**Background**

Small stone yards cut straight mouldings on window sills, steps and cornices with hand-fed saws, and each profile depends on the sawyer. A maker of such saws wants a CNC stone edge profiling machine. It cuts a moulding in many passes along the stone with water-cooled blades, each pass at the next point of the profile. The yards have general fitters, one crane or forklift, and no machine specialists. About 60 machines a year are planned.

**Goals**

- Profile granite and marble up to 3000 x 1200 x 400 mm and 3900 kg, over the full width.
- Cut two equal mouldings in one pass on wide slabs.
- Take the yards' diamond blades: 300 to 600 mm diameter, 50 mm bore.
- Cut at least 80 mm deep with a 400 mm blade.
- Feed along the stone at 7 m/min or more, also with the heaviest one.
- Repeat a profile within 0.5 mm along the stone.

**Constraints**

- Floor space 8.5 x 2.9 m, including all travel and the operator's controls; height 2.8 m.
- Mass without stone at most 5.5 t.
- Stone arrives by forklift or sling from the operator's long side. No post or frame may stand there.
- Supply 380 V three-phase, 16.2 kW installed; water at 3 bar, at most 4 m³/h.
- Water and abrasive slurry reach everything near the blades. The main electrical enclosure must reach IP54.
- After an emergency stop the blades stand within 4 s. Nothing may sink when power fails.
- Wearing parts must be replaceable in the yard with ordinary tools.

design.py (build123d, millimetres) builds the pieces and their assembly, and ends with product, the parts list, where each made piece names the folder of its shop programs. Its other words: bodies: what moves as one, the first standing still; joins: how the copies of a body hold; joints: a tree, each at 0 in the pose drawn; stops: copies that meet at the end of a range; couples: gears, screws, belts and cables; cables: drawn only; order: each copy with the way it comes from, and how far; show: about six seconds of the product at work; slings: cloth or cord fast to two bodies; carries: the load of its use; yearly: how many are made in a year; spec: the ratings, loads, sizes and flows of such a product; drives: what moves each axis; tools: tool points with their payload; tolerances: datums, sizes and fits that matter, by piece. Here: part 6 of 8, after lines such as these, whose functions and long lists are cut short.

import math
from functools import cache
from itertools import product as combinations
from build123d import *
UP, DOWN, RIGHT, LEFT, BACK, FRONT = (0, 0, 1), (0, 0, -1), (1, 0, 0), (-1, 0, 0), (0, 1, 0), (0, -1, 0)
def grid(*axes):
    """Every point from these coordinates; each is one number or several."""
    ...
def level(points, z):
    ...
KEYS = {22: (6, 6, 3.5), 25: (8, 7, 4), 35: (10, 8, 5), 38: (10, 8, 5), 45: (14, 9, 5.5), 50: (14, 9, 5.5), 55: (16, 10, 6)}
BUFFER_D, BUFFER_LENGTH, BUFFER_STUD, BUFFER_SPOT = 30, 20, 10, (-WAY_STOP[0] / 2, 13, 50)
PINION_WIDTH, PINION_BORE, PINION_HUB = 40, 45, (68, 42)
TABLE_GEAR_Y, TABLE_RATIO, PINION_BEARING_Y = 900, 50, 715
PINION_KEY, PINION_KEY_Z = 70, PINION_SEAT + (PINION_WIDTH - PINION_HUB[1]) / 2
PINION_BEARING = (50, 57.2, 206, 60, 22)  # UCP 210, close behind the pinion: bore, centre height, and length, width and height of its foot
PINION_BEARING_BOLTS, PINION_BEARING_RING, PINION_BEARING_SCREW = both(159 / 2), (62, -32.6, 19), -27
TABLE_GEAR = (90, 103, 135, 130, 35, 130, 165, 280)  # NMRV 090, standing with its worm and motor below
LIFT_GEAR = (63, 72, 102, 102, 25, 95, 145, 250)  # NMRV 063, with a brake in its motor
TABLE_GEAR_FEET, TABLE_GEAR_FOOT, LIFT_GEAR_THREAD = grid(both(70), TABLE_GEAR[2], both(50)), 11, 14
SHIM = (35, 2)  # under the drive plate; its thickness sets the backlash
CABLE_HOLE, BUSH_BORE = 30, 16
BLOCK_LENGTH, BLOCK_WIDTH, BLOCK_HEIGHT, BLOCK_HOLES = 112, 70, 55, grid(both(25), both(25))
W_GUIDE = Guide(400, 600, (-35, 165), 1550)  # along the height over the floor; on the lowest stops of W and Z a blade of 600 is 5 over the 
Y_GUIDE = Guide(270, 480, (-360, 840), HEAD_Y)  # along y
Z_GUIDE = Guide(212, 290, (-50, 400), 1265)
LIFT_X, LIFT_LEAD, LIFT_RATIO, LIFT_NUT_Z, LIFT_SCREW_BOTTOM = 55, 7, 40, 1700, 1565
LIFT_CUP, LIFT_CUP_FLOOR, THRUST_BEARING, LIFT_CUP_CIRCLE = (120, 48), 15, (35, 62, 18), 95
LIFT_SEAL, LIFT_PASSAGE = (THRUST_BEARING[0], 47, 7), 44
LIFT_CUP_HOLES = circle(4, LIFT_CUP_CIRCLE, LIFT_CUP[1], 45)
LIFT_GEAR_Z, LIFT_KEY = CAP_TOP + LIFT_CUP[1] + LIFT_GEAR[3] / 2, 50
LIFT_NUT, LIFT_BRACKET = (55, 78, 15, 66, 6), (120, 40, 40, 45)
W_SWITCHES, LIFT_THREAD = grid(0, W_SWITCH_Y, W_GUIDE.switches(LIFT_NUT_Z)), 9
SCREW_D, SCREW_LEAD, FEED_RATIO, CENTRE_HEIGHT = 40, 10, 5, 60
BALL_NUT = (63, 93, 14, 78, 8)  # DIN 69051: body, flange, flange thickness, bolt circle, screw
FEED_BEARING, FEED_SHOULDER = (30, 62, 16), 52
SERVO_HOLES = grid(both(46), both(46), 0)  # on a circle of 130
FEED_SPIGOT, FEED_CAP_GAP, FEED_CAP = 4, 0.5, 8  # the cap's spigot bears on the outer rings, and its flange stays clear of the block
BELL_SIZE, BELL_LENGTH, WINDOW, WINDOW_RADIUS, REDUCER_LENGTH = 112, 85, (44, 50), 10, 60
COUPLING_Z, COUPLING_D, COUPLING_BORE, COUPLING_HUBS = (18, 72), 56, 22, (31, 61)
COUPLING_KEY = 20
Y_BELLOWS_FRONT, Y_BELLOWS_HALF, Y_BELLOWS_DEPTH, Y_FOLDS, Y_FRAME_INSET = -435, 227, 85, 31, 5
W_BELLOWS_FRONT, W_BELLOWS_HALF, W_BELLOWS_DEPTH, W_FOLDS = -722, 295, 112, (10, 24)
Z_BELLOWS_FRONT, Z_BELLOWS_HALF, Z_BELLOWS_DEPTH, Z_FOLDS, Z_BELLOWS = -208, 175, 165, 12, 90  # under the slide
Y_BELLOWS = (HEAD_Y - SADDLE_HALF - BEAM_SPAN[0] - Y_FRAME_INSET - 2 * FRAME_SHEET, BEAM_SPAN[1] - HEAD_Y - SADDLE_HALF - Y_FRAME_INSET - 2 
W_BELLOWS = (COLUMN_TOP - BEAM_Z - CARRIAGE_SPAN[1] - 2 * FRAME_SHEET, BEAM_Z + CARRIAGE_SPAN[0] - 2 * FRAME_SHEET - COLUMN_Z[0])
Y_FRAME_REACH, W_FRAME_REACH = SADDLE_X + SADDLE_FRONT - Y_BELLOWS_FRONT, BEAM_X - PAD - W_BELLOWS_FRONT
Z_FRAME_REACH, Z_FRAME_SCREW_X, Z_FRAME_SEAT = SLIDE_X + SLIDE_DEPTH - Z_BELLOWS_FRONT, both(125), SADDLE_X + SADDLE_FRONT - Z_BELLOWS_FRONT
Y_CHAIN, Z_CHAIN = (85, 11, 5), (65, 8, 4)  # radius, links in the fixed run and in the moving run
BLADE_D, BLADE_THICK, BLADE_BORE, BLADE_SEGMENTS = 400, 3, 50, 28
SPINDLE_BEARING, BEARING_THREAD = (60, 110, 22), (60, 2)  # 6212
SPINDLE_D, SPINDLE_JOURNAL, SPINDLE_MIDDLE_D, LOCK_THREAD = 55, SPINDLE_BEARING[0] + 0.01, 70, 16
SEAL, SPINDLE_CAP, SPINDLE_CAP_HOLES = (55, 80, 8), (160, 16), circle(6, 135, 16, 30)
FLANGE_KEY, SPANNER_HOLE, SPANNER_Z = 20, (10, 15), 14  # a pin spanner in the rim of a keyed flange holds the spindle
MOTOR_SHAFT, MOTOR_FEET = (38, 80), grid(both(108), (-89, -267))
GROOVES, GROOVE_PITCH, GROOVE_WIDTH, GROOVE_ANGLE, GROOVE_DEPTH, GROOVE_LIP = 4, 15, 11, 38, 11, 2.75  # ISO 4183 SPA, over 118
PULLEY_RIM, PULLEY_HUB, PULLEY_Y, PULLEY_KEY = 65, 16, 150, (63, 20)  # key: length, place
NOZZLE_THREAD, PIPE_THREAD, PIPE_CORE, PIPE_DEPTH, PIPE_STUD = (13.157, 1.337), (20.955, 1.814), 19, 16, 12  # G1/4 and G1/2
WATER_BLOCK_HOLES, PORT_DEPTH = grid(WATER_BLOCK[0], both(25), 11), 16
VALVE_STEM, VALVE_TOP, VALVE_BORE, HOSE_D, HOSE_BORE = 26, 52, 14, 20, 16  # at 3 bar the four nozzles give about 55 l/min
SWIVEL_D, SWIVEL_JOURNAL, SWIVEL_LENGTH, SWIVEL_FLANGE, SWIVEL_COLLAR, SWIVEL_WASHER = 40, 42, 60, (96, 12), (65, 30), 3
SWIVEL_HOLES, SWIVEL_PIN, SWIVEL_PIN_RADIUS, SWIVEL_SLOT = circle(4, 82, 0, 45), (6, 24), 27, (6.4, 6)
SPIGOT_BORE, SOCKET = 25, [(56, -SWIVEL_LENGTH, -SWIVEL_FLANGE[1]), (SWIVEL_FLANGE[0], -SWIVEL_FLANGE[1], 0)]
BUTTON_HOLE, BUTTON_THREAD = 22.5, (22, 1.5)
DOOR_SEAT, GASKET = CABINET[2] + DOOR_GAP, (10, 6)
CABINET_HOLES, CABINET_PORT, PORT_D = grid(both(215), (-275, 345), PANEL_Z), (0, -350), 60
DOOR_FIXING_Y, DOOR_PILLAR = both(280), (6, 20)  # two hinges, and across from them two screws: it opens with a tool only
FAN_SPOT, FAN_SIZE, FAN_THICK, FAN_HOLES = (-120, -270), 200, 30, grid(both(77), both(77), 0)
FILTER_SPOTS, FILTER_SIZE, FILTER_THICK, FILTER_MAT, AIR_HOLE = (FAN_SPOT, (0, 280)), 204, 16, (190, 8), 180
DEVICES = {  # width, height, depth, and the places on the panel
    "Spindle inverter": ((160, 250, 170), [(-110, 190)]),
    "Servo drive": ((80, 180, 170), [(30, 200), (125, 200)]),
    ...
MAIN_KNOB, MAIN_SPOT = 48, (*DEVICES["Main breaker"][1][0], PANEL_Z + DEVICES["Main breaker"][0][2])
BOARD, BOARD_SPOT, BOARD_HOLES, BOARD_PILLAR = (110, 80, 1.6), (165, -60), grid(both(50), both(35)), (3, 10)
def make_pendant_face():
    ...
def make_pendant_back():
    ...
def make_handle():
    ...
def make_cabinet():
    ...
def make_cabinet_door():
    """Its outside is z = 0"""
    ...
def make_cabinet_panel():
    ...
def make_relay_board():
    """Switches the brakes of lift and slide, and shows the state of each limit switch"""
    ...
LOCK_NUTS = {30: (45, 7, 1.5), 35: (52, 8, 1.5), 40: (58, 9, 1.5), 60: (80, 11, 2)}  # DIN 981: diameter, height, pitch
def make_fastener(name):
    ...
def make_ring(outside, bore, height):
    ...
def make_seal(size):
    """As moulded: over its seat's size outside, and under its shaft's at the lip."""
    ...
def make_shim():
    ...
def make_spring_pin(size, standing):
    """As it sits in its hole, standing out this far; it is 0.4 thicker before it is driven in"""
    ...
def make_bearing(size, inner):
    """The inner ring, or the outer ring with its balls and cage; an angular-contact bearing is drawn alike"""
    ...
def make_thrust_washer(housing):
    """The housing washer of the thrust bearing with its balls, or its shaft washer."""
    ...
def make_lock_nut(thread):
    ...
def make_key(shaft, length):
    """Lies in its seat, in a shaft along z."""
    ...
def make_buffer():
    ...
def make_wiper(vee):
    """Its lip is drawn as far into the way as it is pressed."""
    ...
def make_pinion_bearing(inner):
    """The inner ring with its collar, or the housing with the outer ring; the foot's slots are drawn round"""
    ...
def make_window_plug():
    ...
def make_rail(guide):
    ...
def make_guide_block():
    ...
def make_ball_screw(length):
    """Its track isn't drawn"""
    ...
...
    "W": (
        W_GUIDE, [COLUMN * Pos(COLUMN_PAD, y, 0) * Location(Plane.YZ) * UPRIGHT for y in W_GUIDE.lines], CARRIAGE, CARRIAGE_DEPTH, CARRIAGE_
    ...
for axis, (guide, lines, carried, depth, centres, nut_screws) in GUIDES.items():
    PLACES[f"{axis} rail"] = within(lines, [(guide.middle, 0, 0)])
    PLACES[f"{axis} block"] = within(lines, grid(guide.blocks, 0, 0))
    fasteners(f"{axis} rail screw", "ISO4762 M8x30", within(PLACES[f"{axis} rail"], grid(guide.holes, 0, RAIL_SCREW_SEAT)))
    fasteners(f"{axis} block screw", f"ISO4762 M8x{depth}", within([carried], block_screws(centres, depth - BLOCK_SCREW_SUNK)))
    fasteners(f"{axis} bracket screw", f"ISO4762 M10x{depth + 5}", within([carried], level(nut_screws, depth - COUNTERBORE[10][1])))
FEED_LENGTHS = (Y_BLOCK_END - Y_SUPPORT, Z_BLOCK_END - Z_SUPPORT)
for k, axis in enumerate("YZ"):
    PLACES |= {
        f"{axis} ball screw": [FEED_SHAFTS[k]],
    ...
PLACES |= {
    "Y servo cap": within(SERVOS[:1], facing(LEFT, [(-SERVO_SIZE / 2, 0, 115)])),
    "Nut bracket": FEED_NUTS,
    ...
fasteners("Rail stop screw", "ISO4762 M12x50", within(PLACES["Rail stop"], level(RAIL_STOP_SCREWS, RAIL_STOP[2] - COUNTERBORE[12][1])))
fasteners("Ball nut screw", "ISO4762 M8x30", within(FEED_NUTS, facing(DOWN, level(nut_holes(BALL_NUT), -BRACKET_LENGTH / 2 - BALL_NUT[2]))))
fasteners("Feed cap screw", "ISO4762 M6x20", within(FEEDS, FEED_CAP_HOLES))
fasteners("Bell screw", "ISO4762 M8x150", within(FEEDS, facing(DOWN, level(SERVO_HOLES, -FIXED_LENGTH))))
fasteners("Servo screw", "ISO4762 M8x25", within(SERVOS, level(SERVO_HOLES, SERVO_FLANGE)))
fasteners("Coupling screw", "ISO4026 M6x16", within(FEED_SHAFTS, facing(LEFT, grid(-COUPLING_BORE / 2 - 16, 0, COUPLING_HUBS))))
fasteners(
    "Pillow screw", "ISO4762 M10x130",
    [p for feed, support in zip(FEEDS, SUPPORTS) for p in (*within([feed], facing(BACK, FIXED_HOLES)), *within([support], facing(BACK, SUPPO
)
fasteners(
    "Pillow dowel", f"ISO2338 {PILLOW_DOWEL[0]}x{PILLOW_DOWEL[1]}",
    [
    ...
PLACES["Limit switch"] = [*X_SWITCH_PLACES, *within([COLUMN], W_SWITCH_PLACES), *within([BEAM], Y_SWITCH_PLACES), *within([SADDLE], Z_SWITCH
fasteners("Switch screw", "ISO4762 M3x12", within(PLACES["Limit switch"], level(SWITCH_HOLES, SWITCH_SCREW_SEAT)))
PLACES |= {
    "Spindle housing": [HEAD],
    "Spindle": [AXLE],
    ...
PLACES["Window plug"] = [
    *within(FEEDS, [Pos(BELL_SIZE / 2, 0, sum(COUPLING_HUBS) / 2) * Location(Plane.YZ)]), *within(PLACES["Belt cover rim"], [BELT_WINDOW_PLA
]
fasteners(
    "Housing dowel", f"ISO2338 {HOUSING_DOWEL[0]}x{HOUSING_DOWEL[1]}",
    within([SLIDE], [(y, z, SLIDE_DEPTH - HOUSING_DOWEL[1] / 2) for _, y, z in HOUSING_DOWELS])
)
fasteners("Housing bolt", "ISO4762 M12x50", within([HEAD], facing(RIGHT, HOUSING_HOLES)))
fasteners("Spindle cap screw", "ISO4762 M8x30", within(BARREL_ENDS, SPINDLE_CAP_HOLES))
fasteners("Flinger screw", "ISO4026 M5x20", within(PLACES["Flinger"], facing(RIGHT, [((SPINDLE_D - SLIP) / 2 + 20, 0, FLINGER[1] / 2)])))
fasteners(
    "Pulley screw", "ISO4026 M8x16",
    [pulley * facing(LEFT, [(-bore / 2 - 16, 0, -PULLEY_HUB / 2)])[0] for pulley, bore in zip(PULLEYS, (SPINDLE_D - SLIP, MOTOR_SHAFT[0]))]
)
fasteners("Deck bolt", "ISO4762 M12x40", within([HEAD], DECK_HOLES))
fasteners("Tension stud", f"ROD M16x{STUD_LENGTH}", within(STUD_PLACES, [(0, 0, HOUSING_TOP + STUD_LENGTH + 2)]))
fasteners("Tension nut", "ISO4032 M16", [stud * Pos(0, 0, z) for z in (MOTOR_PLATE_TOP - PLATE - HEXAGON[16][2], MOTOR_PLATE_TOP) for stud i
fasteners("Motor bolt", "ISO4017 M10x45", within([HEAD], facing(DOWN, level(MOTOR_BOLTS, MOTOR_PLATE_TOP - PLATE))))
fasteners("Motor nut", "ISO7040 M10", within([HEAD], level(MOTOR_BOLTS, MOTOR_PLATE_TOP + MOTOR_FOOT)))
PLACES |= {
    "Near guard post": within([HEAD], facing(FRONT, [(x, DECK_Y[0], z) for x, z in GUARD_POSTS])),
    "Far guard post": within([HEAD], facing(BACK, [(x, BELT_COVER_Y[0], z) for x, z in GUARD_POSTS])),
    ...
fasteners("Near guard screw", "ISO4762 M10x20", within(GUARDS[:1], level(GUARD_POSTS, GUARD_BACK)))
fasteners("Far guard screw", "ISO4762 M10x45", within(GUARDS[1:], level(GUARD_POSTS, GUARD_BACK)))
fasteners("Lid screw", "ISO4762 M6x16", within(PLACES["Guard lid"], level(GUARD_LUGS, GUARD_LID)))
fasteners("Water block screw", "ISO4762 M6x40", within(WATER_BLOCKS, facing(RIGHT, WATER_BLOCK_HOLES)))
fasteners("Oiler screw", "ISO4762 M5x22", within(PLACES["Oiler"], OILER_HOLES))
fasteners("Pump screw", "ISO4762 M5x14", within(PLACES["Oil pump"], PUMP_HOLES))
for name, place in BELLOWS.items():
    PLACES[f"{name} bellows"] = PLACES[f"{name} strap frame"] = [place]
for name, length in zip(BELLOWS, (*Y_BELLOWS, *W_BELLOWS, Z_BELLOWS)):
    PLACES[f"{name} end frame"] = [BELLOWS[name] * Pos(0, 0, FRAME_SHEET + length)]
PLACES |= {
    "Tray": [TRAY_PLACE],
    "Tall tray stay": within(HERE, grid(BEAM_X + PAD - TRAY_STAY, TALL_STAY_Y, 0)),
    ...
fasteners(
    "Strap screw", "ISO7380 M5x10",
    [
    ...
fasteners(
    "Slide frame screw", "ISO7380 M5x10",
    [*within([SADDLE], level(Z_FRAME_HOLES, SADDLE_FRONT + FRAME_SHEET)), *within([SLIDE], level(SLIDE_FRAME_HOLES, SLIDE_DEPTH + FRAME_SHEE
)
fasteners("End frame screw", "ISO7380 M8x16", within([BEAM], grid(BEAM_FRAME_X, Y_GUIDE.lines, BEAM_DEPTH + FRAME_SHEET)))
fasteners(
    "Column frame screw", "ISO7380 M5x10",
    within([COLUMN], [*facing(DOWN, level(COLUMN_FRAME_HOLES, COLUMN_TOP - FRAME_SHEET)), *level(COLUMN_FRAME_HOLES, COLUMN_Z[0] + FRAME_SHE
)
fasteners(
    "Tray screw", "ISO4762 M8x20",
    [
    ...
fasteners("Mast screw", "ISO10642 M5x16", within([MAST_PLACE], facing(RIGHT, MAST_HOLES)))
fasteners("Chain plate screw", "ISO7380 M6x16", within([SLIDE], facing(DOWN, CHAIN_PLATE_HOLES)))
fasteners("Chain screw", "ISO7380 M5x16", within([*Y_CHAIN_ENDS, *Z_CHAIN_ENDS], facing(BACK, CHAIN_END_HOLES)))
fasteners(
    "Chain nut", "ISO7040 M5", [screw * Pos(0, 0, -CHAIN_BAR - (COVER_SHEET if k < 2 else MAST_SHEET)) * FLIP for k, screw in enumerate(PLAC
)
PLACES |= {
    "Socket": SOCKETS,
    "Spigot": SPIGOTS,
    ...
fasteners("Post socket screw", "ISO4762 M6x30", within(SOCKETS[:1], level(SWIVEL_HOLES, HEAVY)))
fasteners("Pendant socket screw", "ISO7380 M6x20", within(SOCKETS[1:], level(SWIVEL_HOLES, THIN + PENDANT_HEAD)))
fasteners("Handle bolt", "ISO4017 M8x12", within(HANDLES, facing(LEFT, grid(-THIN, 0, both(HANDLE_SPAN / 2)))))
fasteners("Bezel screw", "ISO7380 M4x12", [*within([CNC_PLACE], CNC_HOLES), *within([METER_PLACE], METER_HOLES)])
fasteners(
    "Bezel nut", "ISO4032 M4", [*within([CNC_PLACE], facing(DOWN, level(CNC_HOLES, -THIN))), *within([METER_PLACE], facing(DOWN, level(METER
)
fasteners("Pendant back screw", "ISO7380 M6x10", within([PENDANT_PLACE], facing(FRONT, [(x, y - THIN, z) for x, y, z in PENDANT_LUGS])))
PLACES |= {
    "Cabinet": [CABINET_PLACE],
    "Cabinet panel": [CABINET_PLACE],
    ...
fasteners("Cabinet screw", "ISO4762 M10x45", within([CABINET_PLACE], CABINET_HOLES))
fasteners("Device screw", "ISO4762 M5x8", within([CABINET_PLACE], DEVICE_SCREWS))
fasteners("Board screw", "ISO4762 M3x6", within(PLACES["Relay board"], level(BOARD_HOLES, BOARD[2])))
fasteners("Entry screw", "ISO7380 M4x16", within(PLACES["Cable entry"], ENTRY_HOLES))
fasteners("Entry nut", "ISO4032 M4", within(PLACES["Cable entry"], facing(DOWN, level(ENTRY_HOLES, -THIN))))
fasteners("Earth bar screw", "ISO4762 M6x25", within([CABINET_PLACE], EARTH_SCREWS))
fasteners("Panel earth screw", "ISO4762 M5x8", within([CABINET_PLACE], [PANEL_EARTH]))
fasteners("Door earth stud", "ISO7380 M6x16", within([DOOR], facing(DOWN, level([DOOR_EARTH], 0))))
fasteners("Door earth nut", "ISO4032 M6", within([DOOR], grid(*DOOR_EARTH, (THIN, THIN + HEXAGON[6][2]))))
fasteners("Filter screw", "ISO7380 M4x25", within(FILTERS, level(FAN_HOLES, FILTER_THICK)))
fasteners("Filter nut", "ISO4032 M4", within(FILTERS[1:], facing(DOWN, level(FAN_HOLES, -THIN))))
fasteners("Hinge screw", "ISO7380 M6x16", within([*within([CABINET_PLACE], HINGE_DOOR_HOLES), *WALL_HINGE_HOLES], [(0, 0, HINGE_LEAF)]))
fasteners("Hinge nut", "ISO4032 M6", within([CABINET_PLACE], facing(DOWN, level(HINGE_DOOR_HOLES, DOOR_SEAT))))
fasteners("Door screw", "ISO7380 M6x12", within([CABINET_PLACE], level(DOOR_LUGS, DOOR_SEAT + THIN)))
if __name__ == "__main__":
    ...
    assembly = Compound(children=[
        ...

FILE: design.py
        PLACES["Pendant face"][0] * make_pendant_face(),  # Pendant face-1
        PLACES["Pendant back"][0] * make_pendant_back(),  # Pendant back-1
        *[at * make_handle() for at in PLACES["Handle"]],  # Handle
        PLACES["Cabinet"][0] * make_cabinet(),  # Cabinet-1
        PLACES["Cabinet door"][0] * make_cabinet_door(),  # Cabinet door-1
        PLACES["Cabinet panel"][0] * make_cabinet_panel(),  # Cabinet panel-1
        PLACES["Relay board"][0] * make_relay_board(),  # Relay board-1
        *[at * make_buffer() for at in PLACES["Buffer"]],  # Buffer
        *[at * make_wiper(vee=False) for at in PLACES["Flat wiper"]],  # Flat wiper
        *[at * make_wiper(vee=True) for at in PLACES["V wiper"]],  # V wiper
        PLACES["Table reducer"][0] * make_worm_case(TABLE_GEAR),  # Table reducer-1
        PLACES["Table motor"][0] * make_gear_motor(TABLE_GEAR),  # Table motor-1
        PLACES["Table motor cowl"][0] * make_gear_cowl(TABLE_GEAR),  # Table motor cowl-1
        PLACES["Table rotor"][0] * make_gear_rotor(TABLE_GEAR),  # Table rotor-1
        PLACES["Table worm wheel"][0] * make_worm_wheel(TABLE_GEAR),  # Table worm wheel-1
        PLACES["Reducer key"][0] * make_key(TABLE_GEAR[4], PINION_KEY),  # Reducer key-1
        PLACES["Pinion key"][0] * make_key(PINION_BORE, PINION_KEY),  # Pinion key-1
        PLACES["Pinion bearing"][0] * make_pinion_bearing(inner=False),  # Pinion bearing-1
        PLACES["Pinion bearing ring"][0] * make_pinion_bearing(inner=True),  # Pinion bearing ring-1
        *[at * make_shim() for at in PLACES["Shim"]],  # Shim
        PLACES["Lift reducer"][0] * make_worm_case(LIFT_GEAR),  # Lift reducer-1
        PLACES["Lift motor"][0] * make_gear_motor(LIFT_GEAR),  # Lift motor-1
        PLACES["Lift motor cowl"][0] * make_gear_cowl(LIFT_GEAR),  # Lift motor cowl-1
        PLACES["Lift rotor"][0] * make_gear_rotor(LIFT_GEAR),  # Lift rotor-1
        PLACES["Lift worm wheel"][0] * make_worm_wheel(LIFT_GEAR),  # Lift worm wheel-1
        PLACES["Lift key"][0] * make_key(LIFT_GEAR[4], LIFT_KEY),  # Lift key-1
        PLACES["Lift screw"][0] * make_lift_screw(),  # Lift screw-1
        PLACES["Lift nut"][0] * make_nut(LIFT_NUT),  # Lift nut-1
        PLACES["Safety nut"][0] * make_safety_nut(),  # Safety nut-1
        PLACES["Thrust bearing housing washer"][0] * make_thrust_washer(housing=True),  # Thrust bearing housing washer-1
        PLACES["Thrust bearing shaft washer"][0] * make_thrust_washer(housing=False),  # Thrust bearing shaft washer-1
        PLACES["Lift seal"][0] * make_seal(LIFT_SEAL),  # Lift seal-1
        PLACES["Lift lock nut"][0] * make_lock_nut(THRUST_BEARING[0]),  # Lift lock nut-1
        PLACES["Water inlet"][0] * make_water_inlet(),  # Water inlet-1
        *[at * make_rail(W_GUIDE) for at in PLACES["W rail"]],  # W rail
        *[at * make_guide_block() for at in PLACES["W block"]],  # W block
        *[at * make_rail(Y_GUIDE) for at in PLACES["Y rail"]],  # Y rail
        *[at * make_guide_block() for at in PLACES["Y block"]],  # Y block
        *[at * make_rail(Z_GUIDE) for at in PLACES["Z rail"]],  # Z rail
        *[at * make_guide_block() for at in PLACES["Z block"]],  # Z block
        PLACES["Y ball screw"][0] * make_ball_screw(FEED_LENGTHS[0]),  # Y ball screw-1
        PLACES["Y ball nut"][0] * make_nut(BALL_NUT),  # Y ball nut-1
        PLACES["Y reducer"][0] * make_reducer(),  # Y reducer-1
        PLACES["Y reducer output"][0] * make_reducer_output(),  # Y reducer output-1
        PLACES["Y reducer input"][0] * make_reducer_input(),  # Y reducer input-1
        PLACES["Y servo"][0] * make_servo(),  # Y servo-1
        PLACES["Y servo rotor"][0] * make_servo_rotor(brake=False),  # Y servo rotor-1
        PLACES["Y servo cap"][0] * make_servo_cap(),  # Y servo cap-1
        PLACES["Z ball screw"][0] * make_ball_screw(FEED_LENGTHS[1]),  # Z ball screw-1
        PLACES["Z ball nut"][0] * make_nut(BALL_NUT),  # Z ball nut-1
        PLACES["Z reducer"][0] * make_reducer(),  # Z reducer-1
        PLACES["Z reducer output"][0] * make_reducer_output(),  # Z reducer output-1
        PLACES["Z reducer input"][0] * make_reducer_input(),  # Z reducer input-1
        PLACES["Z servo"][0] * make_servo(),  # Z servo-1
        PLACES["Z servo rotor"][0] * make_servo_rotor(brake=True),  # Z servo rotor-1
        *[at * make_bearing(FEED_BEARING, inner=True) for at in PLACES["Fixed bearing inner ring"]],  # Fixed bearing inner ring
        *[at * make_bearing(FEED_BEARING, inner=False) for at in PLACES["Fixed bearing outer ring"]],  # Fixed bearing outer ring
        *[at * make_bearing(FEED_BEARING, inner=True) for at in PLACES["Support bearing inner ring"]],  # Support bearing inner ring
        *[at * make_bearing(FEED_BEARING, inner=False) for at in PLACES["Support bearing outer ring"]],  # Support bearing outer ring
        *[at * make_lock_nut(FEED_BEARING[0]) for at in PLACES["Feed lock nut"]],  # Feed lock nut
        *[at * make_coupling() for at in PLACES["Coupling"]],  # Coupling
        *[at * make_key(COUPLING_BORE, COUPLING_KEY) for at in PLACES["Coupling key"]],  # Coupling key
        *[at * make_switch() for at in PLACES["Limit switch"]],  # Limit switch
        *[at * make_bearing(SPINDLE_BEARING, inner=True) for at in PLACES["Spindle bearing inner ring"]],  # Spindle bearing inner ring
        *[at * make_bearing(SPINDLE_BEARING, inner=False) for at in PLACES["Spindle bearing outer ring"]],  # Spindle bearing outer ring
        *[at * make_lock_nut(BEARING_THREAD[0]) for at in PLACES["Spindle lock nut"]],  # Spindle lock nut
        *[at * make_seal(SEAL) for at in PLACES["Spindle seal"]],  # Spindle seal
        *[at * make_key(BLADE_BORE, FLANGE_KEY) for at in PLACES["Flange key"]],  # Flange key
        *[at * make_blade() for at in PLACES["Blade"]],  # Blade
        PLACES["Spindle pulley key"][0] * make_key(SPINDLE_D, PULLEY_KEY[0]),  # Spindle pulley key-1
        PLACES["Motor pulley key"][0] * make_key(MOTOR_SHAFT[0], PULLEY_KEY[0]),  # Motor pulley key-1
        PLACES["Saw motor"][0] * make_saw_motor(),  # Saw motor-1
        PLACES["Saw rotor"][0] * make_saw_rotor(),  # Saw rotor-1
        PLACES["Belt"][0] * make_belt(),  # Belt-1
        *[at * make_window_plug() for at in PLACES["Window plug"]],  # Window plug
        *[at * make_nozzle(-1) for at in PLACES["Front nozzle"]],  # Front nozzle
        *[at * make_nozzle(1) for at in PLACES["Rear nozzle"]],  # Rear nozzle
        *[at * make_valve() for at in PLACES["Valve"]],  # Valve
        *[at * make_valve_lever() for at in PLACES["Valve lever"]],  # Valve lever
        PLACES["Hose tee"][0] * make_hose_tail(tee=True),  # Hose tee-1
        PLACES["Hose elbow"][0] * make_hose_tail(tee=False),  # Hose elbow-1
        *[at * make_oiler() for at in PLACES["Oiler"]],  # Oiler
        *[at * make_oil_pump() for at in PLACES["Oil pump"]],  # Oil pump
        PLACES["Near beam bellows"][0] * make_bellows(Y_BELLOWS_HALF, Y_BELLOWS_DEPTH, Y_BELLOWS[0], Y_FOLDS),  # Near beam bellows-1
        PLACES["Far beam bellows"][0] * make_bellows(Y_BELLOWS_HALF, Y_BELLOWS_DEPTH, Y_BELLOWS[1], Y_FOLDS),  # Far beam bellows-1
        PLACES["Upper column bellows"][0] * make_bellows(W_BELLOWS_HALF, W_BELLOWS_DEPTH, W_BELLOWS[0], W_FOLDS[0]),  # Upper column bellows-1
        PLACES["Lower column bellows"][0] * make_bellows(W_BELLOWS_HALF, W_BELLOWS_DEPTH, W_BELLOWS[1], W_FOLDS[1]),  # Lower column bellows-1
        PLACES["Slide bellows"][0] * make_bellows(Z_BELLOWS_HALF, Z_BELLOWS_DEPTH, Z_BELLOWS, Z_FOLDS),  # Slide bellows-1
        PLACES["Near beam strap frame"][0] * make_moving_frame(Y_BELLOWS_HALF, Y_BELLOWS_DEPTH, Y_FRAME_REACH),  # Near beam strap frame-1
        PLACES["Far beam strap frame"][0] * make_moving_frame(Y_BELLOWS_HALF, Y_BELLOWS_DEPTH, Y_FRAME_REACH),  # Far beam strap frame-1
        PLACES["Upper column strap frame"][0] * make_moving_frame(W_BELLOWS_HALF, W_BELLOWS_DEPTH, W_FRAME_REACH),  # Upper column strap frame-1
        PLACES["Lower column strap frame"][0] * make_moving_frame(W_BELLOWS_HALF, W_BELLOWS_DEPTH, W_FRAME_REACH),  # Lower column strap frame-1
        PLACES["Slide strap frame"][0] * make_moving_frame(Z_BELLOWS_HALF, Z_BELLOWS_DEPTH, Z_FRAME_REACH, Z_FRAME_SCREW_X),  # Slide strap frame-1
        PLACES["Near beam end frame"][0] * make_beam_frame(for_drive=False),  # Near beam end frame-1
        PLACES["Far beam end frame"][0] * make_beam_frame(for_drive=True),  # Far beam end frame-1
        PLACES["Upper column end frame"][0] * make_column_frame(),  # Upper column end frame-1
        PLACES["Lower column end frame"][0] * make_column_frame(),  # Lower column end frame-1
        PLACES["Slide end frame"][0] * make_saddle_frame(),  # Slide end frame-1
        PLACES["Y chain"][0] * make_chain(Y_CHAIN),  # Y chain-1
        *[at * make_chain_end() for at in PLACES["Y chain end"]],  # Y chain end
        PLACES["Z chain"][0] * make_chain(Z_CHAIN),  # Z chain-1
        *[at * make_chain_end() for at in PLACES["Z chain end"]],  # Z chain end
        PLACES["Swivel pin"][0] * make_spring_pin(SWIVEL_PIN, SWIVEL_SLOT[1] - 1),  # Swivel pin-1
        *[at * make_ring(SOCKET[0][0], SWIVEL_D + 0.5, SWIVEL_WASHER) for at in PLACES["Swivel washer"]],  # Swivel washer
        *[at * make_lock_nut(SWIVEL_D) for at in PLACES["Swivel nut"]],  # Swivel nut
        PLACES["CNC"][0] * make_cnc(),  # CNC-1
        PLACES["CNC display"][0] * make_cnc_display(),  # CNC display-1
        PLACES["CNC screen"][0] * make_cnc_screen(),  # CNC screen-1
        PLACES["CNC keys"][0] * make_cnc_keys(),  # CNC keys-1
        PLACES["Ammeter"][0] * make_meter(),  # Ammeter-1
        PLACES["Selector"][0] * make_button("selector"),  # Selector-1
        *[at * make_button("push") for at in PLACES["Push button"]],  # Push button
        *[at * make_ring(62, BUTTON_HOLE, 1) for at in PLACES["Stop disc"]],  # Stop disc
        *[at * make_button("stop") for at in PLACES["Stop button"]],  # Stop button
        *[at * make_ring(29, BUTTON_THREAD[0], 6) for at in PLACES["Button nut"]],  # Button nut
        PLACES["Spindle inverter"][0] * make_device(DEVICES["Spindle inverter"][0], finned=True),  # Spindle inverter-1
        *[at * make_device(DEVICES["Servo drive"][0]) for at in PLACES["Servo drive"]],  # Servo drive
        PLACES["Braking resistor"][0] * make_device(DEVICES["Braking resistor"][0]),  # Braking resistor-1
        PLACES["Table inverter"][0] * make_device(DEVICES["Table inverter"][0], finned=True),  # Table inverter-1
        PLACES["Lift inverter"][0] * make_device(DEVICES["Lift inverter"][0], finned=True),  # Lift inverter-1
        PLACES["Power supply"][0] * make_device(DEVICES["Power supply"][0]),  # Power supply-1
        PLACES["Safety relay"][0] * make_device(DEVICES["Safety relay"][0]),  # Safety relay-1
        PLACES["Main breaker"][0] * make_device(DEVICES["Main breaker"][0], knob=True),  # Main breaker-1
        PLACES["Main switch knob"][0] * make_main_knob(),  # Main switch knob-1
        PLACES["Main contactor"][0] * make_device(DEVICES["Main contactor"][0]),  # Main contactor-1
        PLACES["Feed breaker"][0] * make_device(DEVICES["Feed breaker"][0]),  # Feed breaker-1
        PLACES["Control breaker"][0] * make_device(DEVICES["Control breaker"][0]),  # Control breaker-1
        PLACES["Earth bar"][0] * make_earth_bar(),  # Earth bar-1
        PLACES["Terminal strip"][0] * make_device(DEVICES["Terminal strip"][0]),  # Terminal strip-1
        *[at * make_pillar(BOARD_PILLAR) for at in PLACES["Board pillar"]],  # Board pillar
        *[at * make_pillar(DOOR_PILLAR) for at in PLACES["Door pillar"]],  # Door pillar
        PLACES["Cable entry"][0] * make_entry(),  # Cable entry-1
        PLACES["Grommet"][0] * make_grommet(PORT_D, PORT_D - 8),  # Grommet-1
        *[at * make_grommet(CABLE_HOLE, BUSH_BORE) for at in PLACES["Cable bush"]],  # Cable bush
        PLACES["Fan"][0] * make_fan(),  # Fan-1
        *[at * make_filter() for at in PLACES["Filter"]],  # Filter
        *[at * make_filter_mat() for at in PLACES["Filter mat"]],  # Filter mat
        PLACES["Door gasket"][0] * make_gasket(),  # Door gasket-1
        PLACES["Knob seal"][0] * make_grommet(PORT_D, MAIN_KNOB - 0.4),  # Knob seal-1
        *[at * make_hinge_leaf(on_door=True) for at in PLACES["Door hinge leaf"]],  # Door hinge leaf
        *[at * make_hinge_leaf(on_door=False) for at in PLACES["Cabinet hinge leaf"]],  # Cabinet hinge leaf
        *[at * make_fastener(FASTENERS["Jack nut"]) for at in PLACES["Jack nut"]],  # Jack nut
        *[at * make_fastener(FASTENERS["Jack screw"]) for at in PLACES["Jack screw"]],  # Jack screw
        *[at * make_fastener(FASTENERS["Way screw"]) for at in PLACES["Way screw"]],  # Way screw
        *[at * make_fastener(FASTENERS["Hold-down screw"]) for at in PLACES["Hold-down screw"]],  # Hold-down screw
        *[at * make_fastener(FASTENERS["Way stop screw"]) for at in PLACES["Way stop screw"]],  # Way stop screw
        *[at * make_fastener(FASTENERS["Cover screw"]) for at in PLACES["Cover screw"]],  # Cover screw
        *[at * make_fastener(FASTENERS["Shoe screw"]) for at in PLACES["Shoe screw"]],  # Shoe screw
        *[at * make_fastener(FASTENERS["Liner screw"]) for at in PLACES["Liner screw"]],  # Liner screw
        *[at * make_fastener(FASTENERS["Wiper screw"]) for at in PLACES["Wiper screw"]],  # Wiper screw
        *[at * make_fastener(FASTENERS["Hook screw"]) for at in PLACES["Hook screw"]],  # Hook screw
        *[at * make_fastener(FASTENERS["Carrier screw"]) for at in PLACES["Carrier screw"]],  # Carrier screw
        *[at * make_fastener(FASTENERS["Rack screw"]) for at in PLACES["Rack screw"]],  # Rack screw
        *[at * make_fastener(FASTENERS["Apron screw"]) for at in PLACES["Apron screw"]],  # Apron screw
        *[at * make_fastener(FASTENERS["Dog screw"]) for at in PLACES["Dog screw"]],  # Dog screw

        *[at * make_fastener(FASTENERS["Base bolt"]) for at in PLACES["Base bolt"]],  # Base bolt
        *[at * make_fastener(FASTENERS["Reducer foot screw"]) for at in PLACES["Reducer foot screw"]],  # Reducer foot screw
        *[at * make_fastener(FASTENERS["Reducer foot nut"]) for at in PLACES["Reducer foot nut"]],  # Reducer foot nut
        *[at * make_fastener(FASTENERS["Drive plate bolt"]) for at in PLACES["Drive plate bolt"]],  # Drive plate bolt
        *[at * make_fastener(FASTENERS["End screw"]) for at in PLACES["End screw"]],  # End screw
        *[at * make_fastener(FASTENERS["Pinion screw"]) for at in PLACES["Pinion screw"]],  # Pinion screw
        *[at * make_fastener(FASTENERS["Bearing ring screw"]) for at in PLACES["Bearing ring screw"]],  # Bearing ring screw
        *[at * make_fastener(FASTENERS["Pedestal bolt"]) for at in PLACES["Pedestal bolt"]],  # Pedestal bolt
        *[at * make_fastener(FASTENERS["Hood screw"]) for at in PLACES["Hood screw"]],  # Hood screw
        *[at * make_fastener(FASTENERS["Column bolt"]) for at in PLACES["Column bolt"]],  # Column bolt
        *[at * make_fastener(FASTENERS["Column dowel"]) for at in PLACES["Column dowel"]],  # Column dowel
        *[at * make_fastener(FASTENERS["Hand cover screw"]) for at in PLACES["Hand cover screw"]],  # Hand cover screw
        *[at * make_fastener(FASTENERS["Arm stop screw"]) for at in PLACES["Arm stop screw"]],  # Arm stop screw
        *[at * make_fastener(FASTENERS["Cap bolt"]) for at in PLACES["Cap bolt"]],  # Cap bolt
        *[at * make_fastener(FASTENERS["Lift cup screw"]) for at in PLACES["Lift cup screw"]],  # Lift cup screw
        *[at * make_fastener(FASTENERS["Lift nut screw"]) for at in PLACES["Lift nut screw"]],  # Lift nut screw
        *[at * make_fastener(FASTENERS["Inlet screw"]) for at in PLACES["Inlet screw"]],  # Inlet screw
        *[at * make_fastener(FASTENERS["Beam bolt"]) for at in PLACES["Beam bolt"]],  # Beam bolt
        *[at * make_fastener(FASTENERS["Beam dowel"]) for at in PLACES["Beam dowel"]],  # Beam dowel
        *[at * make_fastener(FASTENERS["W rail screw"]) for at in PLACES["W rail screw"]],  # W rail screw
        *[at * make_fastener(FASTENERS["W block screw"]) for at in PLACES["W block screw"]],  # W block screw
        *[at * make_fastener(FASTENERS["W bracket screw"]) for at in PLACES["W bracket screw"]],  # W bracket screw
        *[at * make_fastener(FASTENERS["Y rail screw"]) for at in PLACES["Y rail screw"]],  # Y rail screw
        *[at * make_fastener(FASTENERS["Y block screw"]) for at in PLACES["Y block screw"]],  # Y block screw
        *[at * make_fastener(FASTENERS["Y bracket screw"]) for at in PLACES["Y bracket screw"]],  # Y bracket screw
        *[at * make_fastener(FASTENERS["Z rail screw"]) for at in PLACES["Z rail screw"]],  # Z rail screw
        *[at * make_fastener(FASTENERS["Z block screw"]) for at in PLACES["Z block screw"]],  # Z block screw
        *[at * make_fastener(FASTENERS["Z bracket screw"]) for at in PLACES["Z bracket screw"]],  # Z bracket screw
        *[at * make_fastener(FASTENERS["Rail stop screw"]) for at in PLACES["Rail stop screw"]],  # Rail stop screw
        *[at * make_fastener(FASTENERS["Ball nut screw"]) for at in PLACES["Ball nut screw"]],  # Ball nut screw
        *[at * make_fastener(FASTENERS["Feed cap screw"]) for at in PLACES["Feed cap screw"]],  # Feed cap screw
        *[at * make_fastener(FASTENERS["Bell screw"]) for at in PLACES["Bell screw"]],  # Bell screw
        *[at * make_fastener(FASTENERS["Servo screw"]) for at in PLACES["Servo screw"]],  # Servo screw
        *[at * make_fastener(FASTENERS["Coupling screw"]) for at in PLACES["Coupling screw"]],  # Coupling screw
        *[at * make_fastener(FASTENERS["Pillow screw"]) for at in PLACES["Pillow screw"]],  # Pillow screw
        *[at * make_fastener(FASTENERS["Pillow dowel"]) for at in PLACES["Pillow dowel"]],  # Pillow dowel
        *[at * make_fastener(FASTENERS["Switch screw"]) for at in PLACES["Switch screw"]],  # Switch screw
        *[at * make_fastener(FASTENERS["Housing bolt"]) for at in PLACES["Housing bolt"]],  # Housing bolt
        *[at * make_fastener(FASTENERS["Housing dowel"]) for at in PLACES["Housing dowel"]],  # Housing dowel
        *[at * make_fastener(FASTENERS["Spindle cap screw"]) for at in PLACES["Spindle cap screw"]],  # Spindle cap screw
        *[at * make_fastener(FASTENERS["Flinger screw"]) for at in PLACES["Flinger screw"]],  # Flinger screw
        *[at * make_fastener(FASTENERS["Pulley screw"]) for at in PLACES["Pulley screw"]],  # Pulley screw
        *[at * make_fastener(FASTENERS["Deck bolt"]) for at in PLACES["Deck bolt"]],  # Deck bolt
        *[at * make_fastener(FASTENERS["Tension stud"]) for at in PLACES["Tension stud"]],  # Tension stud
        *[at * make_fastener(FASTENERS["Tension nut"]) for at in PLACES["Tension nut"]],  # Tension nut
        *[at * make_fastener(FASTENERS["Motor bolt"]) for at in PLACES["Motor bolt"]],  # Motor bolt
        *[at * make_fastener(FASTENERS["Motor nut"]) for at in PLACES["Motor nut"]],  # Motor nut
        *[at * make_fastener(FASTENERS["Near guard screw"]) for at in PLACES["Near guard screw"]],  # Near guard screw
        *[at * make_fastener(FASTENERS["Far guard screw"]) for at in PLACES["Far guard screw"]],  # Far guard screw
        *[at * make_fastener(FASTENERS["Lid screw"]) for at in PLACES["Lid screw"]],  # Lid screw
        *[at * make_fastener(FASTENERS["Water block screw"]) for at in PLACES["Water block screw"]],  # Water block screw
        *[at * make_fastener(FASTENERS["Oiler screw"]) for at in PLACES["Oiler screw"]],  # Oiler screw
        *[at * make_fastener(FASTENERS["Pump screw"]) for at in PLACES["Pump screw"]],  # Pump screw
        *[at * make_fastener(FASTENERS["Strap screw"]) for at in PLACES["Strap screw"]],  # Strap screw
        *[at * make_fastener(FASTENERS["End frame screw"]) for at in PLACES["End frame screw"]],  # End frame screw
        *[at * make_fastener(FASTENERS["Slide frame screw"]) for at in PLACES["Slide frame screw"]],  # Slide frame screw
        *[at * make_fastener(FASTENERS["Column frame screw"]) for at in PLACES["Column frame screw"]],  # Column frame screw
        *[at * make_fastener(FASTENERS["Tray screw"]) for at in PLACES["Tray screw"]],  # Tray screw
        *[at * make_fastener(FASTENERS["Mast screw"]) for at in PLACES["Mast screw"]],  # Mast screw
        *[at * make_fastener(FASTENERS["Chain plate screw"]) for at in PLACES["Chain plate screw"]],  # Chain plate screw
        *[at * make_fastener(FASTENERS["Chain screw"]) for at in PLACES["Chain screw"]],  # Chain screw
        *[at * make_fastener(FASTENERS["Chain nut"]) for at in PLACES["Chain nut"]],  # Chain nut
        *[at * make_fastener(FASTENERS["Post socket screw"]) for at in PLACES["Post socket screw"]],  # Post socket screw
        *[at * make_fastener(FASTENERS["Pendant socket screw"]) for at in PLACES["Pendant socket screw"]],  # Pendant socket screw
        *[at * make_fastener(FASTENERS["Handle bolt"]) for at in PLACES["Handle bolt"]],  # Handle bolt
        *[at * make_fastener(FASTENERS["Bezel screw"]) for at in PLACES["Bezel screw"]],  # Bezel screw
        *[at * make_fastener(FASTENERS["Bezel nut"]) for at in PLACES["Bezel nut"]],  # Bezel nut
        *[at * make_fastener(FASTENERS["Pendant back screw"]) for at in PLACES["Pendant back screw"]],  # Pendant back screw
        *[at * make_fastener(FASTENERS["Cabinet screw"]) for at in PLACES["Cabinet screw"]],  # Cabinet screw
        *[at * make_fastener(FASTENERS["Device screw"]) for at in PLACES["Device screw"]],  # Device screw
        *[at * make_fastener(FASTENERS["Board screw"]) for at in PLACES["Board screw"]],  # Board screw
        *[at * make_fastener(FASTENERS["Entry screw"]) for at in PLACES["Entry screw"]],  # Entry screw
        *[at * make_fastener(FASTENERS["Entry nut"]) for at in PLACES["Entry nut"]],  # Entry nut
        *[at * make_fastener(FASTENERS["Earth bar screw"]) for at in PLACES["Earth bar screw"]],  # Earth bar screw
        *[at * make_fastener(FASTENERS["Panel earth screw"]) for at in PLACES["Panel earth screw"]],  # Panel earth screw
        *[at * make_fastener(FASTENERS["Door earth stud"]) for at in PLACES["Door earth stud"]],  # Door earth stud
        *[at * make_fastener(FASTENERS["Door earth nut"]) for at in PLACES["Door earth nut"]],  # Door earth nut
        *[at * make_fastener(FASTENERS["Filter screw"]) for at in PLACES["Filter screw"]],  # Filter screw
        *[at * make_fastener(FASTENERS["Filter nut"]) for at in PLACES["Filter nut"]],  # Filter nut
        *[at * make_fastener(FASTENERS["Hinge screw"]) for at in PLACES["Hinge screw"]],  # Hinge screw
        *[at * make_fastener(FASTENERS["Hinge nut"]) for at in PLACES["Hinge nut"]],  # Hinge nut
        *[at * make_fastener(FASTENERS["Door screw"]) for at in PLACES["Door screw"]],  # Door screw
    ])


# ---- Pieces

STEEL, S355, C45, ALLOY, STAINLESS = "mild steel S235", "structural steel S355", "steel C45", "alloy steel 42CrMo4", "stainless steel 304"
IRON, ALUMINIUM, BRASS = "cast iron", "aluminium A356", "brass C360"
WHITE, YELLOW, DARK, BLACK, GREEN = "#f2f2ec paint", "#f7a800 paint", "#3a3742 paint", "#18181a paint", "#1f2c2c paint"
BRIGHT, ZINC, BLACKENED = "steel", "zinc steel", "blackened steel"
COARSE = {3: 0.5, 4: 0.7, 6: 1, 8: 1.25, 10: 1.5}


def made(material, finish, *names):
    return {name: {"folder": name.lower().replace(" ", "_").replace("-", "_"), "material": material, "finish": finish} for name in names}


def bought(name, material, finish, grams, **more):
    return {"bought": name, "material": material, "finish": finish, "grams": grams, **more}


def threads(size, points, way, length, male=False):
    """Threads that run from these points along way; size is a coarse diameter, or (diameter, pitch)."""
    d, pitch = size if isinstance(size, tuple) else (size, COARSE[size])
    return [{"male": male, "d": d, "pitch": pitch, "from": list(p), "to": list(Vector(p) + Vector(way) * length)} for p in points]


def key(shaft, length):
    width, height, _ = KEYS[shaft]
    return bought(f"parallel key DIN 6885 A {width} x {height} x {length}", C45, BRIGHT, round(0.0075 * width * height * length))


def lock_nut(thread, grams):
    _, height, pitch = LOCK_NUTS[thread]
    return bought(f"lock nut DIN 981 M{thread} x {pitch} with locking insert", C45, BLACKENED, grams, threads=threads((thread, pitch), ORIGIN, UP, height))


def bearing(name, kind, grams, material="bearing steel 100Cr6"):
    return {f"{name} {part} ring": bought(kind, material, BRIGHT, g) for part, g in zip(("inner", "outer"), grams)}


def gearmotor(name, kind, grams, tapped=None):
    parts = {
        "reducer": ("aluminium", "#b4b8b4 paint"), "motor": ("aluminium", "#b4b8b4 paint"), "motor cowl": ("plastic", GREEN), "rotor": ("steel", BRIGHT),
        "worm wheel": ("steel", "bronze")
    }
    return {
        f"{name} {part}": bought(kind, *look, g, **({"threads": tapped} if tapped and part == "reducer" else {}))
        for (part, look), g in zip(parts.items(), grams)
    }


def feed_drive(axis, length, screw_grams, brake):
    screw = f"ball screw {SCREW_D} x {SCREW_LEAD} C7, hard-chromed, {length} between its blocks, with DIN 69051 nut and wipers"
    reducer = f"planetary reducer 115, {FEED_RATIO}:1, {axis} axis"
    servo = f"servo motor 110 frame, 400 V 1.5 kW, 4.8 N m, 3000 rpm, with absolute multi-turn encoder{' and 24 V brake' * brake}"
    return {
        f"{axis} ball screw": bought(
            screw, "steel", "chrome", screw_grams,
            threads=threads((FEED_BEARING[0], LOCK_NUTS[FEED_BEARING[0]][2]), [(0, 0, -FEED_SPIGOT)], UP, 12 + FEED_SPIGOT, male=True)
        ),
        f"{axis} ball nut": bought(screw, "steel", "chrome", 1400),
        f"{axis} reducer": bought(
            reducer, "steel", BLACK, 4600, threads=threads(8, SERVO_HOLES, UP, 20) + threads(8, level(SERVO_HOLES, REDUCER_LENGTH), DOWN, 18)
        ),
        f"{axis} reducer output": bought(reducer, "steel", BRIGHT, 510),
        f"{axis} reducer input": bought(reducer, "steel", BRIGHT, 160),
        f"{axis} servo": bought(servo, "aluminium", BLACK, 4400 + 800 * brake),
        f"{axis} servo rotor": bought(servo, "steel", BRIGHT, 2400 + 200 * brake),
        **({} if brake else {f"{axis} servo cap": bought(servo, "plastic", BLACK, 250)}),
    }


def bellows(name, grams):
    kind = f"{name.lower()} way bellows of coated fabric, with steel end frames"
    return {
        f"{name} bellows": bought(kind, "fabric", "#151517 plastic", grams),
        **{f"{name} {end} frame": bought(kind, "steel", BLACK, 400) for end in ("strap", "end")}
    }


def device(name, grams, finish="#4a4c50 plastic"):
    return bought(name, "plastic", finish, grams)


def inverter(rating, grams):
    return bought(f"inverter 380 V {rating}, with safe torque off, heat sink and fan", "aluminium", "#4a4c50 paint", grams)


def pillar(size, grams):
    (thread, length), (_, stud, depth) = size, PILLAR_SIZES[size[0]]
    tapped = threads(thread, ORIGIN, DOWN, stud, male=True) + threads(thread, [(0, 0, length)], DOWN, depth)
    return bought(f"hexagon pillar M{thread} x {length}", "brass", "brass", grams, threads=tapped)


ORIGIN = [(0, 0, 0)]
BUTTON_BARREL = threads(BUTTON_THREAD, ORIGIN, DOWN, 16, male=True)
PIPE_NIPPLE = threads(PIPE_THREAD, ORIGIN, DOWN, PIPE_STUD, male=True)
IN_THE_SPRAY = [f"{name} screw" for name in ("Lid", "Near guard", "Far guard", "Water block", "Spindle cap", "Flinger", "Dog", "Cover", "Wiper")]
LIFT_SCREW_NAME = f"lead screw Tr{SCREW_D} x {LIFT_LEAD} with flanged bronze nut and safety nut"
SAW_MOTOR_NAME = "induction motor IEC 132, 380 V 11 kW, 1460 rpm, IP55"
VALVE_NAME, CNC_NAME, THRUST_NAME = "ball valve G1/2", "two-axis profile CNC panel, 24 V 15 W", "thrust ball bearing 51207"
BREAKER_NAME = "main switch and circuit breaker 380 V 50 A, with door knob"
PINION_BEARING_NAME = "pillow block bearing UCP 210, sealed"
PIECES = {
    **made(STEEL, WHITE, "Inner wall", "Girder sole", "Girder web", "Bed rib", "Front bed wall", "Rear bed wall", "Bed end", "Left girder top",
           "Middle girder top", "Right girder top", "Foot", "Gusset", "Way stop", "Base pad", "Pedestal", "Hand cover",
           "Base top", "Base rib", "Base flange", "Base back", "Base sole", "Drive plate", "Pinion guard", "Column foot", "Column face",
           "Front column side", "Rear column side", "Column back", "Column head", "Diaphragm", "Rail pad", "Column cap", "Deck", "Motor plate", "Lug",
           "Tray", "Tall tray stay", "Short tray stay", "Spigot", "Arm post", "Arm lug", "Arm boom", "Arm drop", "Pendant rim", "Pendant head",
           "Pendant face", "Pendant back", "Cabinet", "Cabinet door"),
    **made(C45, BRIGHT, "Flat way", "V way"),
    **made(STEEL, BRIGHT, "Hold-down rail"),
    **made(STEEL, ZINC, "Cover post", "Dog", "End washer", "Switch bracket", "Rail stop", "Arm stop", "Levelling pad", "Flinger", "Spacer", "Cabinet panel"),
    **made(STEEL, YELLOW, "Left way cover", "Right way cover", "Rack carrier", "Rack apron", "Hood", "Hood back", "Belt cover back", "Belt cover rim",
           "Belt cover face", "Guard back", "Guard rim", "Elbow sleeve", "Elbow middle", "End cam"),
    **made(STEEL, DARK, "Table top", "Table web", "Table leg", "Front table side", "Rear table side", "Table end", "Pump end", "Table arm"),
    **made(IRON, IRON, "Flat shoe", "V shoe", "Hook", "Socket"),
    **made("PTFE", "#3f6f6a plastic", "Flat liner", "V liner"),
    **made(C45, BLACK, "Rack"),
    **made(ALLOY, BLACKENED, "Pinion shaft"),
    **made(C45, BLACKENED, "Pinion", "Feed cap"),
    **made(IRON, WHITE, "Lift cup", "Carriage", "Beam", "Saddle", "Slide", "Fixed block", "Support block", "Bell", "Spindle housing", "Spindle cap"),
    **made(IRON, BLACKENED, "Lift nut bracket", "Nut bracket", "Spindle pulley", "Motor pulley"),
    **made(ALLOY, BRIGHT, "Spindle"),
    **made(C45, ZINC, "Inner flange", "Outer flange", "Left-hand blade nut", "Right-hand blade nut", "Near guard post", "Far guard post"),
    **made(ALUMINIUM, YELLOW, "Guard lid"),
    **made(BRASS, YELLOW, "Water block"),
    **made(S355, WHITE, "Mast", "Chain plate"),
    **made(STEEL, BLACK, "Handle"),
    **made("FR4", "green plastic", "Relay board"),
    **{name: {"bought": size, **({"material": STAINLESS, "finish": BRIGHT} if name in IN_THE_SPRAY else {})} for name, size in FASTENERS.items()},
    "Liner screw": {"bought": FASTENERS["Liner screw"], "material": "brass", "finish": "brass"},
    "Buffer": bought("rubber buffer 30 x 20 with M8 stud", "rubber", "black rubber", 25, threads=threads(8, ORIGIN, DOWN, BUFFER_STUD, male=True)),
    **{f"{way} wiper": bought(f"way wiper, {way.lower() if way == 'Flat' else way} profile", "rubber NBR", "black rubber", 7) for way in ("Flat", "V")},
    "Shim": bought(f"slotted shim {SHIM[0]} x {SHIM[0]} x {SHIM[1]} for M12", STAINLESS, BRIGHT, 13),
    **gearmotor("Table", f"worm reducer NMRV 090, {TABLE_RATIO}:1, with motor 380 V 1.5 kW, 1400 rpm", (9000, 9000, 400, 6500, 4000)),
    **gearmotor(
        "Lift", f"worm reducer NMRV 063, {LIFT_RATIO}:1, with motor 380 V 0.55 kW, 1400 rpm, 24 V brake 5 N m and absolute multi-turn encoder",
        (4400, 7400, 350, 4000, 1800),
        threads(8, level(LIFT_CUP_HOLES, LIFT_GEAR[3] / 2), DOWN, LIFT_GEAR_THREAD)
    ),
    "Pinion bearing": bought(PINION_BEARING_NAME, IRON, "#2f5d8a paint", 2300),
    "Pinion bearing ring": bought(
        PINION_BEARING_NAME, "bearing steel 100Cr6", BLACKENED, 450,
        threads=threads(8, [(-PINION_BEARING_RING[0] / 2, 0, PINION_BEARING_SCREW)], RIGHT, (PINION_BEARING_RING[0] - PINION_BEARING[0]) / 2)
    ),
    "Reducer key": key(TABLE_GEAR[4], PINION_KEY),
    "Pinion key": key(PINION_BORE, PINION_KEY),
    "Lift key": key(LIFT_GEAR[4], LIFT_KEY),
    "Coupling key": key(COUPLING_BORE, COUPLING_KEY),
    "Flange key": key(BLADE_BORE, FLANGE_KEY),
    "Spindle pulley key": key(SPINDLE_D, PULLEY_KEY[0]),
    "Motor pulley key": key(MOTOR_SHAFT[0], PULLEY_KEY[0]),
    "Lift screw": bought(
        LIFT_SCREW_NAME, "steel", BRIGHT, 5700,
        threads=threads((THRUST_BEARING[0], LOCK_NUTS[THRUST_BEARING[0]][2]), [(0, 0, LIFT_CUP_FLOOR + THRUST_BEARING[2])], UP, LIFT_THREAD, male=True)
    ),
    "Lift nut": bought(LIFT_SCREW_NAME, "bronze", "bronze", 1050),
    "Safety nut": bought(LIFT_SCREW_NAME, "bronze", "bronze", 370),
    "Thrust bearing housing washer": bought(THRUST_NAME, "bearing steel 100Cr6", BRIGHT, 140),
    "Thrust bearing shaft washer": bought(THRUST_NAME, "bearing steel 100Cr6", BRIGHT, 80),
    "Lift lock nut": lock_nut(THRUST_BEARING[0], 65),
    "Feed lock nut": lock_nut(FEED_BEARING[0], 43),
    "Spindle lock nut": lock_nut(BEARING_THREAD[0], 175),
    "Swivel nut": lock_nut(SWIVEL_D, 85),
    "Swivel pin": bought(f"slotted spring pin ISO 8752 {SWIVEL_PIN[0]} x {SWIVEL_PIN[1]}", "spring steel", BLACKENED, 3),
    "Swivel washer": bought("friction washer 56 x 40.5 x 3", "phenolic laminate", "brown plastic", 5),
    **{
        f"{axis} rail": bought(f"linear guide rail HGR35, hard-chromed, {guide.length:g} long", "steel", "chrome", round(6.3 * guide.length))
        for axis, (guide, *_) in GUIDES.items()
    },
    **{
        f"{axis} block": bought("linear guide block HGH35CA", "steel", BRIGHT, 1450, threads=threads(8, level(BLOCK_HOLES, BLOCK_HEIGHT), DOWN, 12))
        for axis in GUIDES
    },
    **feed_drive("Y", FEED_LENGTHS[0], 16500, brake=False),
    **feed_drive("Z", FEED_LENGTHS[1], 7000, brake=True),
    **bearing("Fixed bearing", "sealed angular contact ball bearing 7206 B 2RS", (60, 140)),
    **bearing("Support bearing", "stainless ball bearing 6206 2RS", (60, 140), "stainless steel 420"),
    **bearing("Spindle bearing", "ball bearing 6212 2RS", (250, 530)),
    "Coupling": bought(
        "disc coupling 56, bores 22 with keyways, 60 N m", "aluminium", "aluminium", 300,
        threads=threads(6, grid(-COUPLING_D / 2, 0, COUPLING_HUBS), RIGHT, (COUPLING_D - COUPLING_BORE) / 2)
    ),
    "Limit switch": bought("inductive proximity switch 30 x 18 x 10, 24 V PNP, normally closed, 8 mm range", "plastic", "#e07818 plastic", 12),
    "Spindle seal": bought("radial shaft seal 55 x 80 x 8", "rubber NBR", "black rubber", 30),
    "Lift seal": bought("radial shaft seal 35 x 47 x 7", "rubber NBR", "black rubber", 8),
    "Blade": bought(f"diamond saw blade {BLADE_D} x {BLADE_BORE}, segmented", "steel", "#b9bcc0 paint", 2850),
    "Saw motor": bought(SAW_MOTOR_NAME, IRON, "#2c3440 paint", 66000),
    "Saw rotor": bought(SAW_MOTOR_NAME, "steel", BRIGHT, 21000),
    "Belt": bought(f"banded V-belt {GROOVES} x SPA 1500", "rubber", "black rubber", 900),
    "Window plug": bought(f"blanking plug {WINDOW[0]} x {WINDOW[1]}", "rubber NBR", "black rubber", 22),
    "Water inlet": bought("water inlet G1 with flow switch 24 V and hose tail", "brass", "brass", 750),
    **{
        name: bought(
            "jointed coolant hose G1/4 with nozzle", "acetal", "black plastic", 70, threads=threads(NOZZLE_THREAD, ORIGIN, way, PORT_DEPTH - 3, male=True)
        )
        for name, way in (("Front nozzle", BACK), ("Rear nozzle", FRONT))
    },
    "Valve": bought(VALVE_NAME, "brass", "brass", 190, threads=PIPE_NIPPLE + threads(PIPE_THREAD, [(0, 0, VALVE_TOP)], DOWN, PIPE_STUD + 2)),
    "Valve lever": bought(VALVE_NAME, "brass", "brass", 65),
    "Hose tee": bought("hose tee G1/2 x 16 with crimp ferrules", "brass", "brass", 200, threads=PIPE_NIPPLE),
    "Hose elbow": bought("hose elbow G1/2 x 16 with crimp ferrule", "brass", "brass", 160, threads=PIPE_NIPPLE),
    "Oiler": bought("metering oil distributor, six outlets", "aluminium", "brass", 70),
    "Oil pump": bought("hand oil pump, 150 ml, two outlets", "plastic", "#b8742a plastic", 250),
    **bellows("Near beam", 700),
    **bellows("Far beam", 1400),
    **bellows("Upper column", 700),
    **bellows("Lower column", 1450),
    **bellows("Slide", 450),
    **{
        f"{axis} chain": bought(f"drag chain 38 x 66, bend radius {chain[0]}, with dividers", "PA6", "black plastic", grams, flexible=True)
        for axis, chain, grams in (("Y", Y_CHAIN, 330), ("Z", Z_CHAIN, 250))
    },
    **{f"{axis} chain end": bought("drag chain end bracket 38 x 66, with ties for the cables", "PA6", "black plastic", 45) for axis in "YZ"},
    "CNC": bought(CNC_NAME, "plastic", "#8a8d94 plastic", 2200),
    "CNC display": bought(CNC_NAME, "plastic", "#30333c plastic", 50),
    "CNC screen": bought(CNC_NAME, "glass", "#6f9fd8 plastic", 45),
    "CNC keys": bought(CNC_NAME, "plastic", "#4d5160 plastic", 45),
    "Ammeter": device("digital panel ammeter 24 V, 0 to 50 A", 200, "#8c1a30 plastic"),
    "Selector": bought("selector switch 22 mm, 24 V", "plastic", "black plastic", 35, threads=BUTTON_BARREL),
    "Push button": bought("push button 22 mm, 24 V", "plastic", "#1d9a55 plastic", 30, threads=BUTTON_BARREL),
    "Stop button": bought("emergency stop button 22 mm, two contacts, 24 V", "plastic", "#c8201c plastic", 60, threads=BUTTON_BARREL),
    "Stop disc": bought("emergency stop disc 62", "plastic", "#f2c400 plastic", 3),
    "Button nut": bought("ring nut M22 x 1.5", "plastic", "black plastic", 2, threads=threads(BUTTON_THREAD, ORIGIN, UP, 6)),
    "Spindle inverter": inverter("11 kW, 25 A, brake chopper", 4800),
    "Braking resistor": bought("braking resistor 50 ohm, 300 W, 15 kJ", "aluminium", "aluminium", 550),
    "Servo drive": device("servo drive 380 V 1.5 kW, 5 A, 15 A peak, with safe torque off", 2200),
    "Table inverter": inverter("1.5 kW, 4 A", 1400),
    "Lift inverter": inverter("0.75 kW, 2.3 A", 1000),
    "Power supply": device("power supply 380 V to 24 V 5 A, short-circuit proof", 650, "#b8bcc0 plastic"),
    "Safety relay": device("safety relay 24 V, two channels, with delayed contacts", 200, "#f2c400 plastic"),
    "Main breaker": device(BREAKER_NAME, 600, "#d8d8d4 plastic"),
    "Main switch knob": device(BREAKER_NAME, 90, "#c8201c plastic"),
    "Main contactor": device("contactor 380 V 50 A, coil 24 V", 850, "#d8d8d4 plastic"),
    "Feed breaker": device("circuit breaker, three poles, 380 V 16 A", 350, "#d8d8d4 plastic"),
    "Control breaker": device("circuit breaker, two poles, 380 V 2 A", 230, "#d8d8d4 plastic"),
    "Earth bar": bought("earth bar, eight ways", "brass", "brass", 160),
    "Terminal strip": device("terminal strip, 24 ways, 24 V 10 A", 300, "#a8a8a4 plastic"),
    "Board pillar": pillar(BOARD_PILLAR, 2),
    "Door pillar": pillar(DOOR_PILLAR, 13),
    "Cable entry": device("cable entry plate with seals and strain relief, IP65", 150, "black plastic"),
    "Cable bush": bought("grommet for a hole of 30", "rubber", "black rubber", 10),
    "Grommet": bought("grommet for a hole of 60", "rubber", "black rubber", 16),

    "Fan": bought("fan 200 x 200 x 30, 24 V 12 W", "plastic", "black plastic", 380, threads=threads(4, FAN_HOLES, UP, 12)),
    "Filter": bought(f"louvred filter grille {FILTER_SIZE} x {FILTER_SIZE}, IP54", "plastic", "#d8d8d4 plastic", 300),
    "Filter mat": bought(f"filter mat {FILTER_MAT[0]} x {FILTER_MAT[1]}, class G3", "felt", "#eeeeea plastic", 8),
    "Door gasket": bought(f"closed-cell EPDM foam gasket {GASKET[0]} x {GASKET[1]}, self-adhesive", "foam", "black rubber", 25),
    "Knob seal": bought(f"grommet for a hole of {PORT_D} and a knob of {MAIN_KNOB}", "rubber", "black rubber", 20),
    **{f"{side} hinge leaf": bought("cranked cabinet hinge 40", "zinc", BLACK, 75) for side in ("Door", "Cabinet")},
}
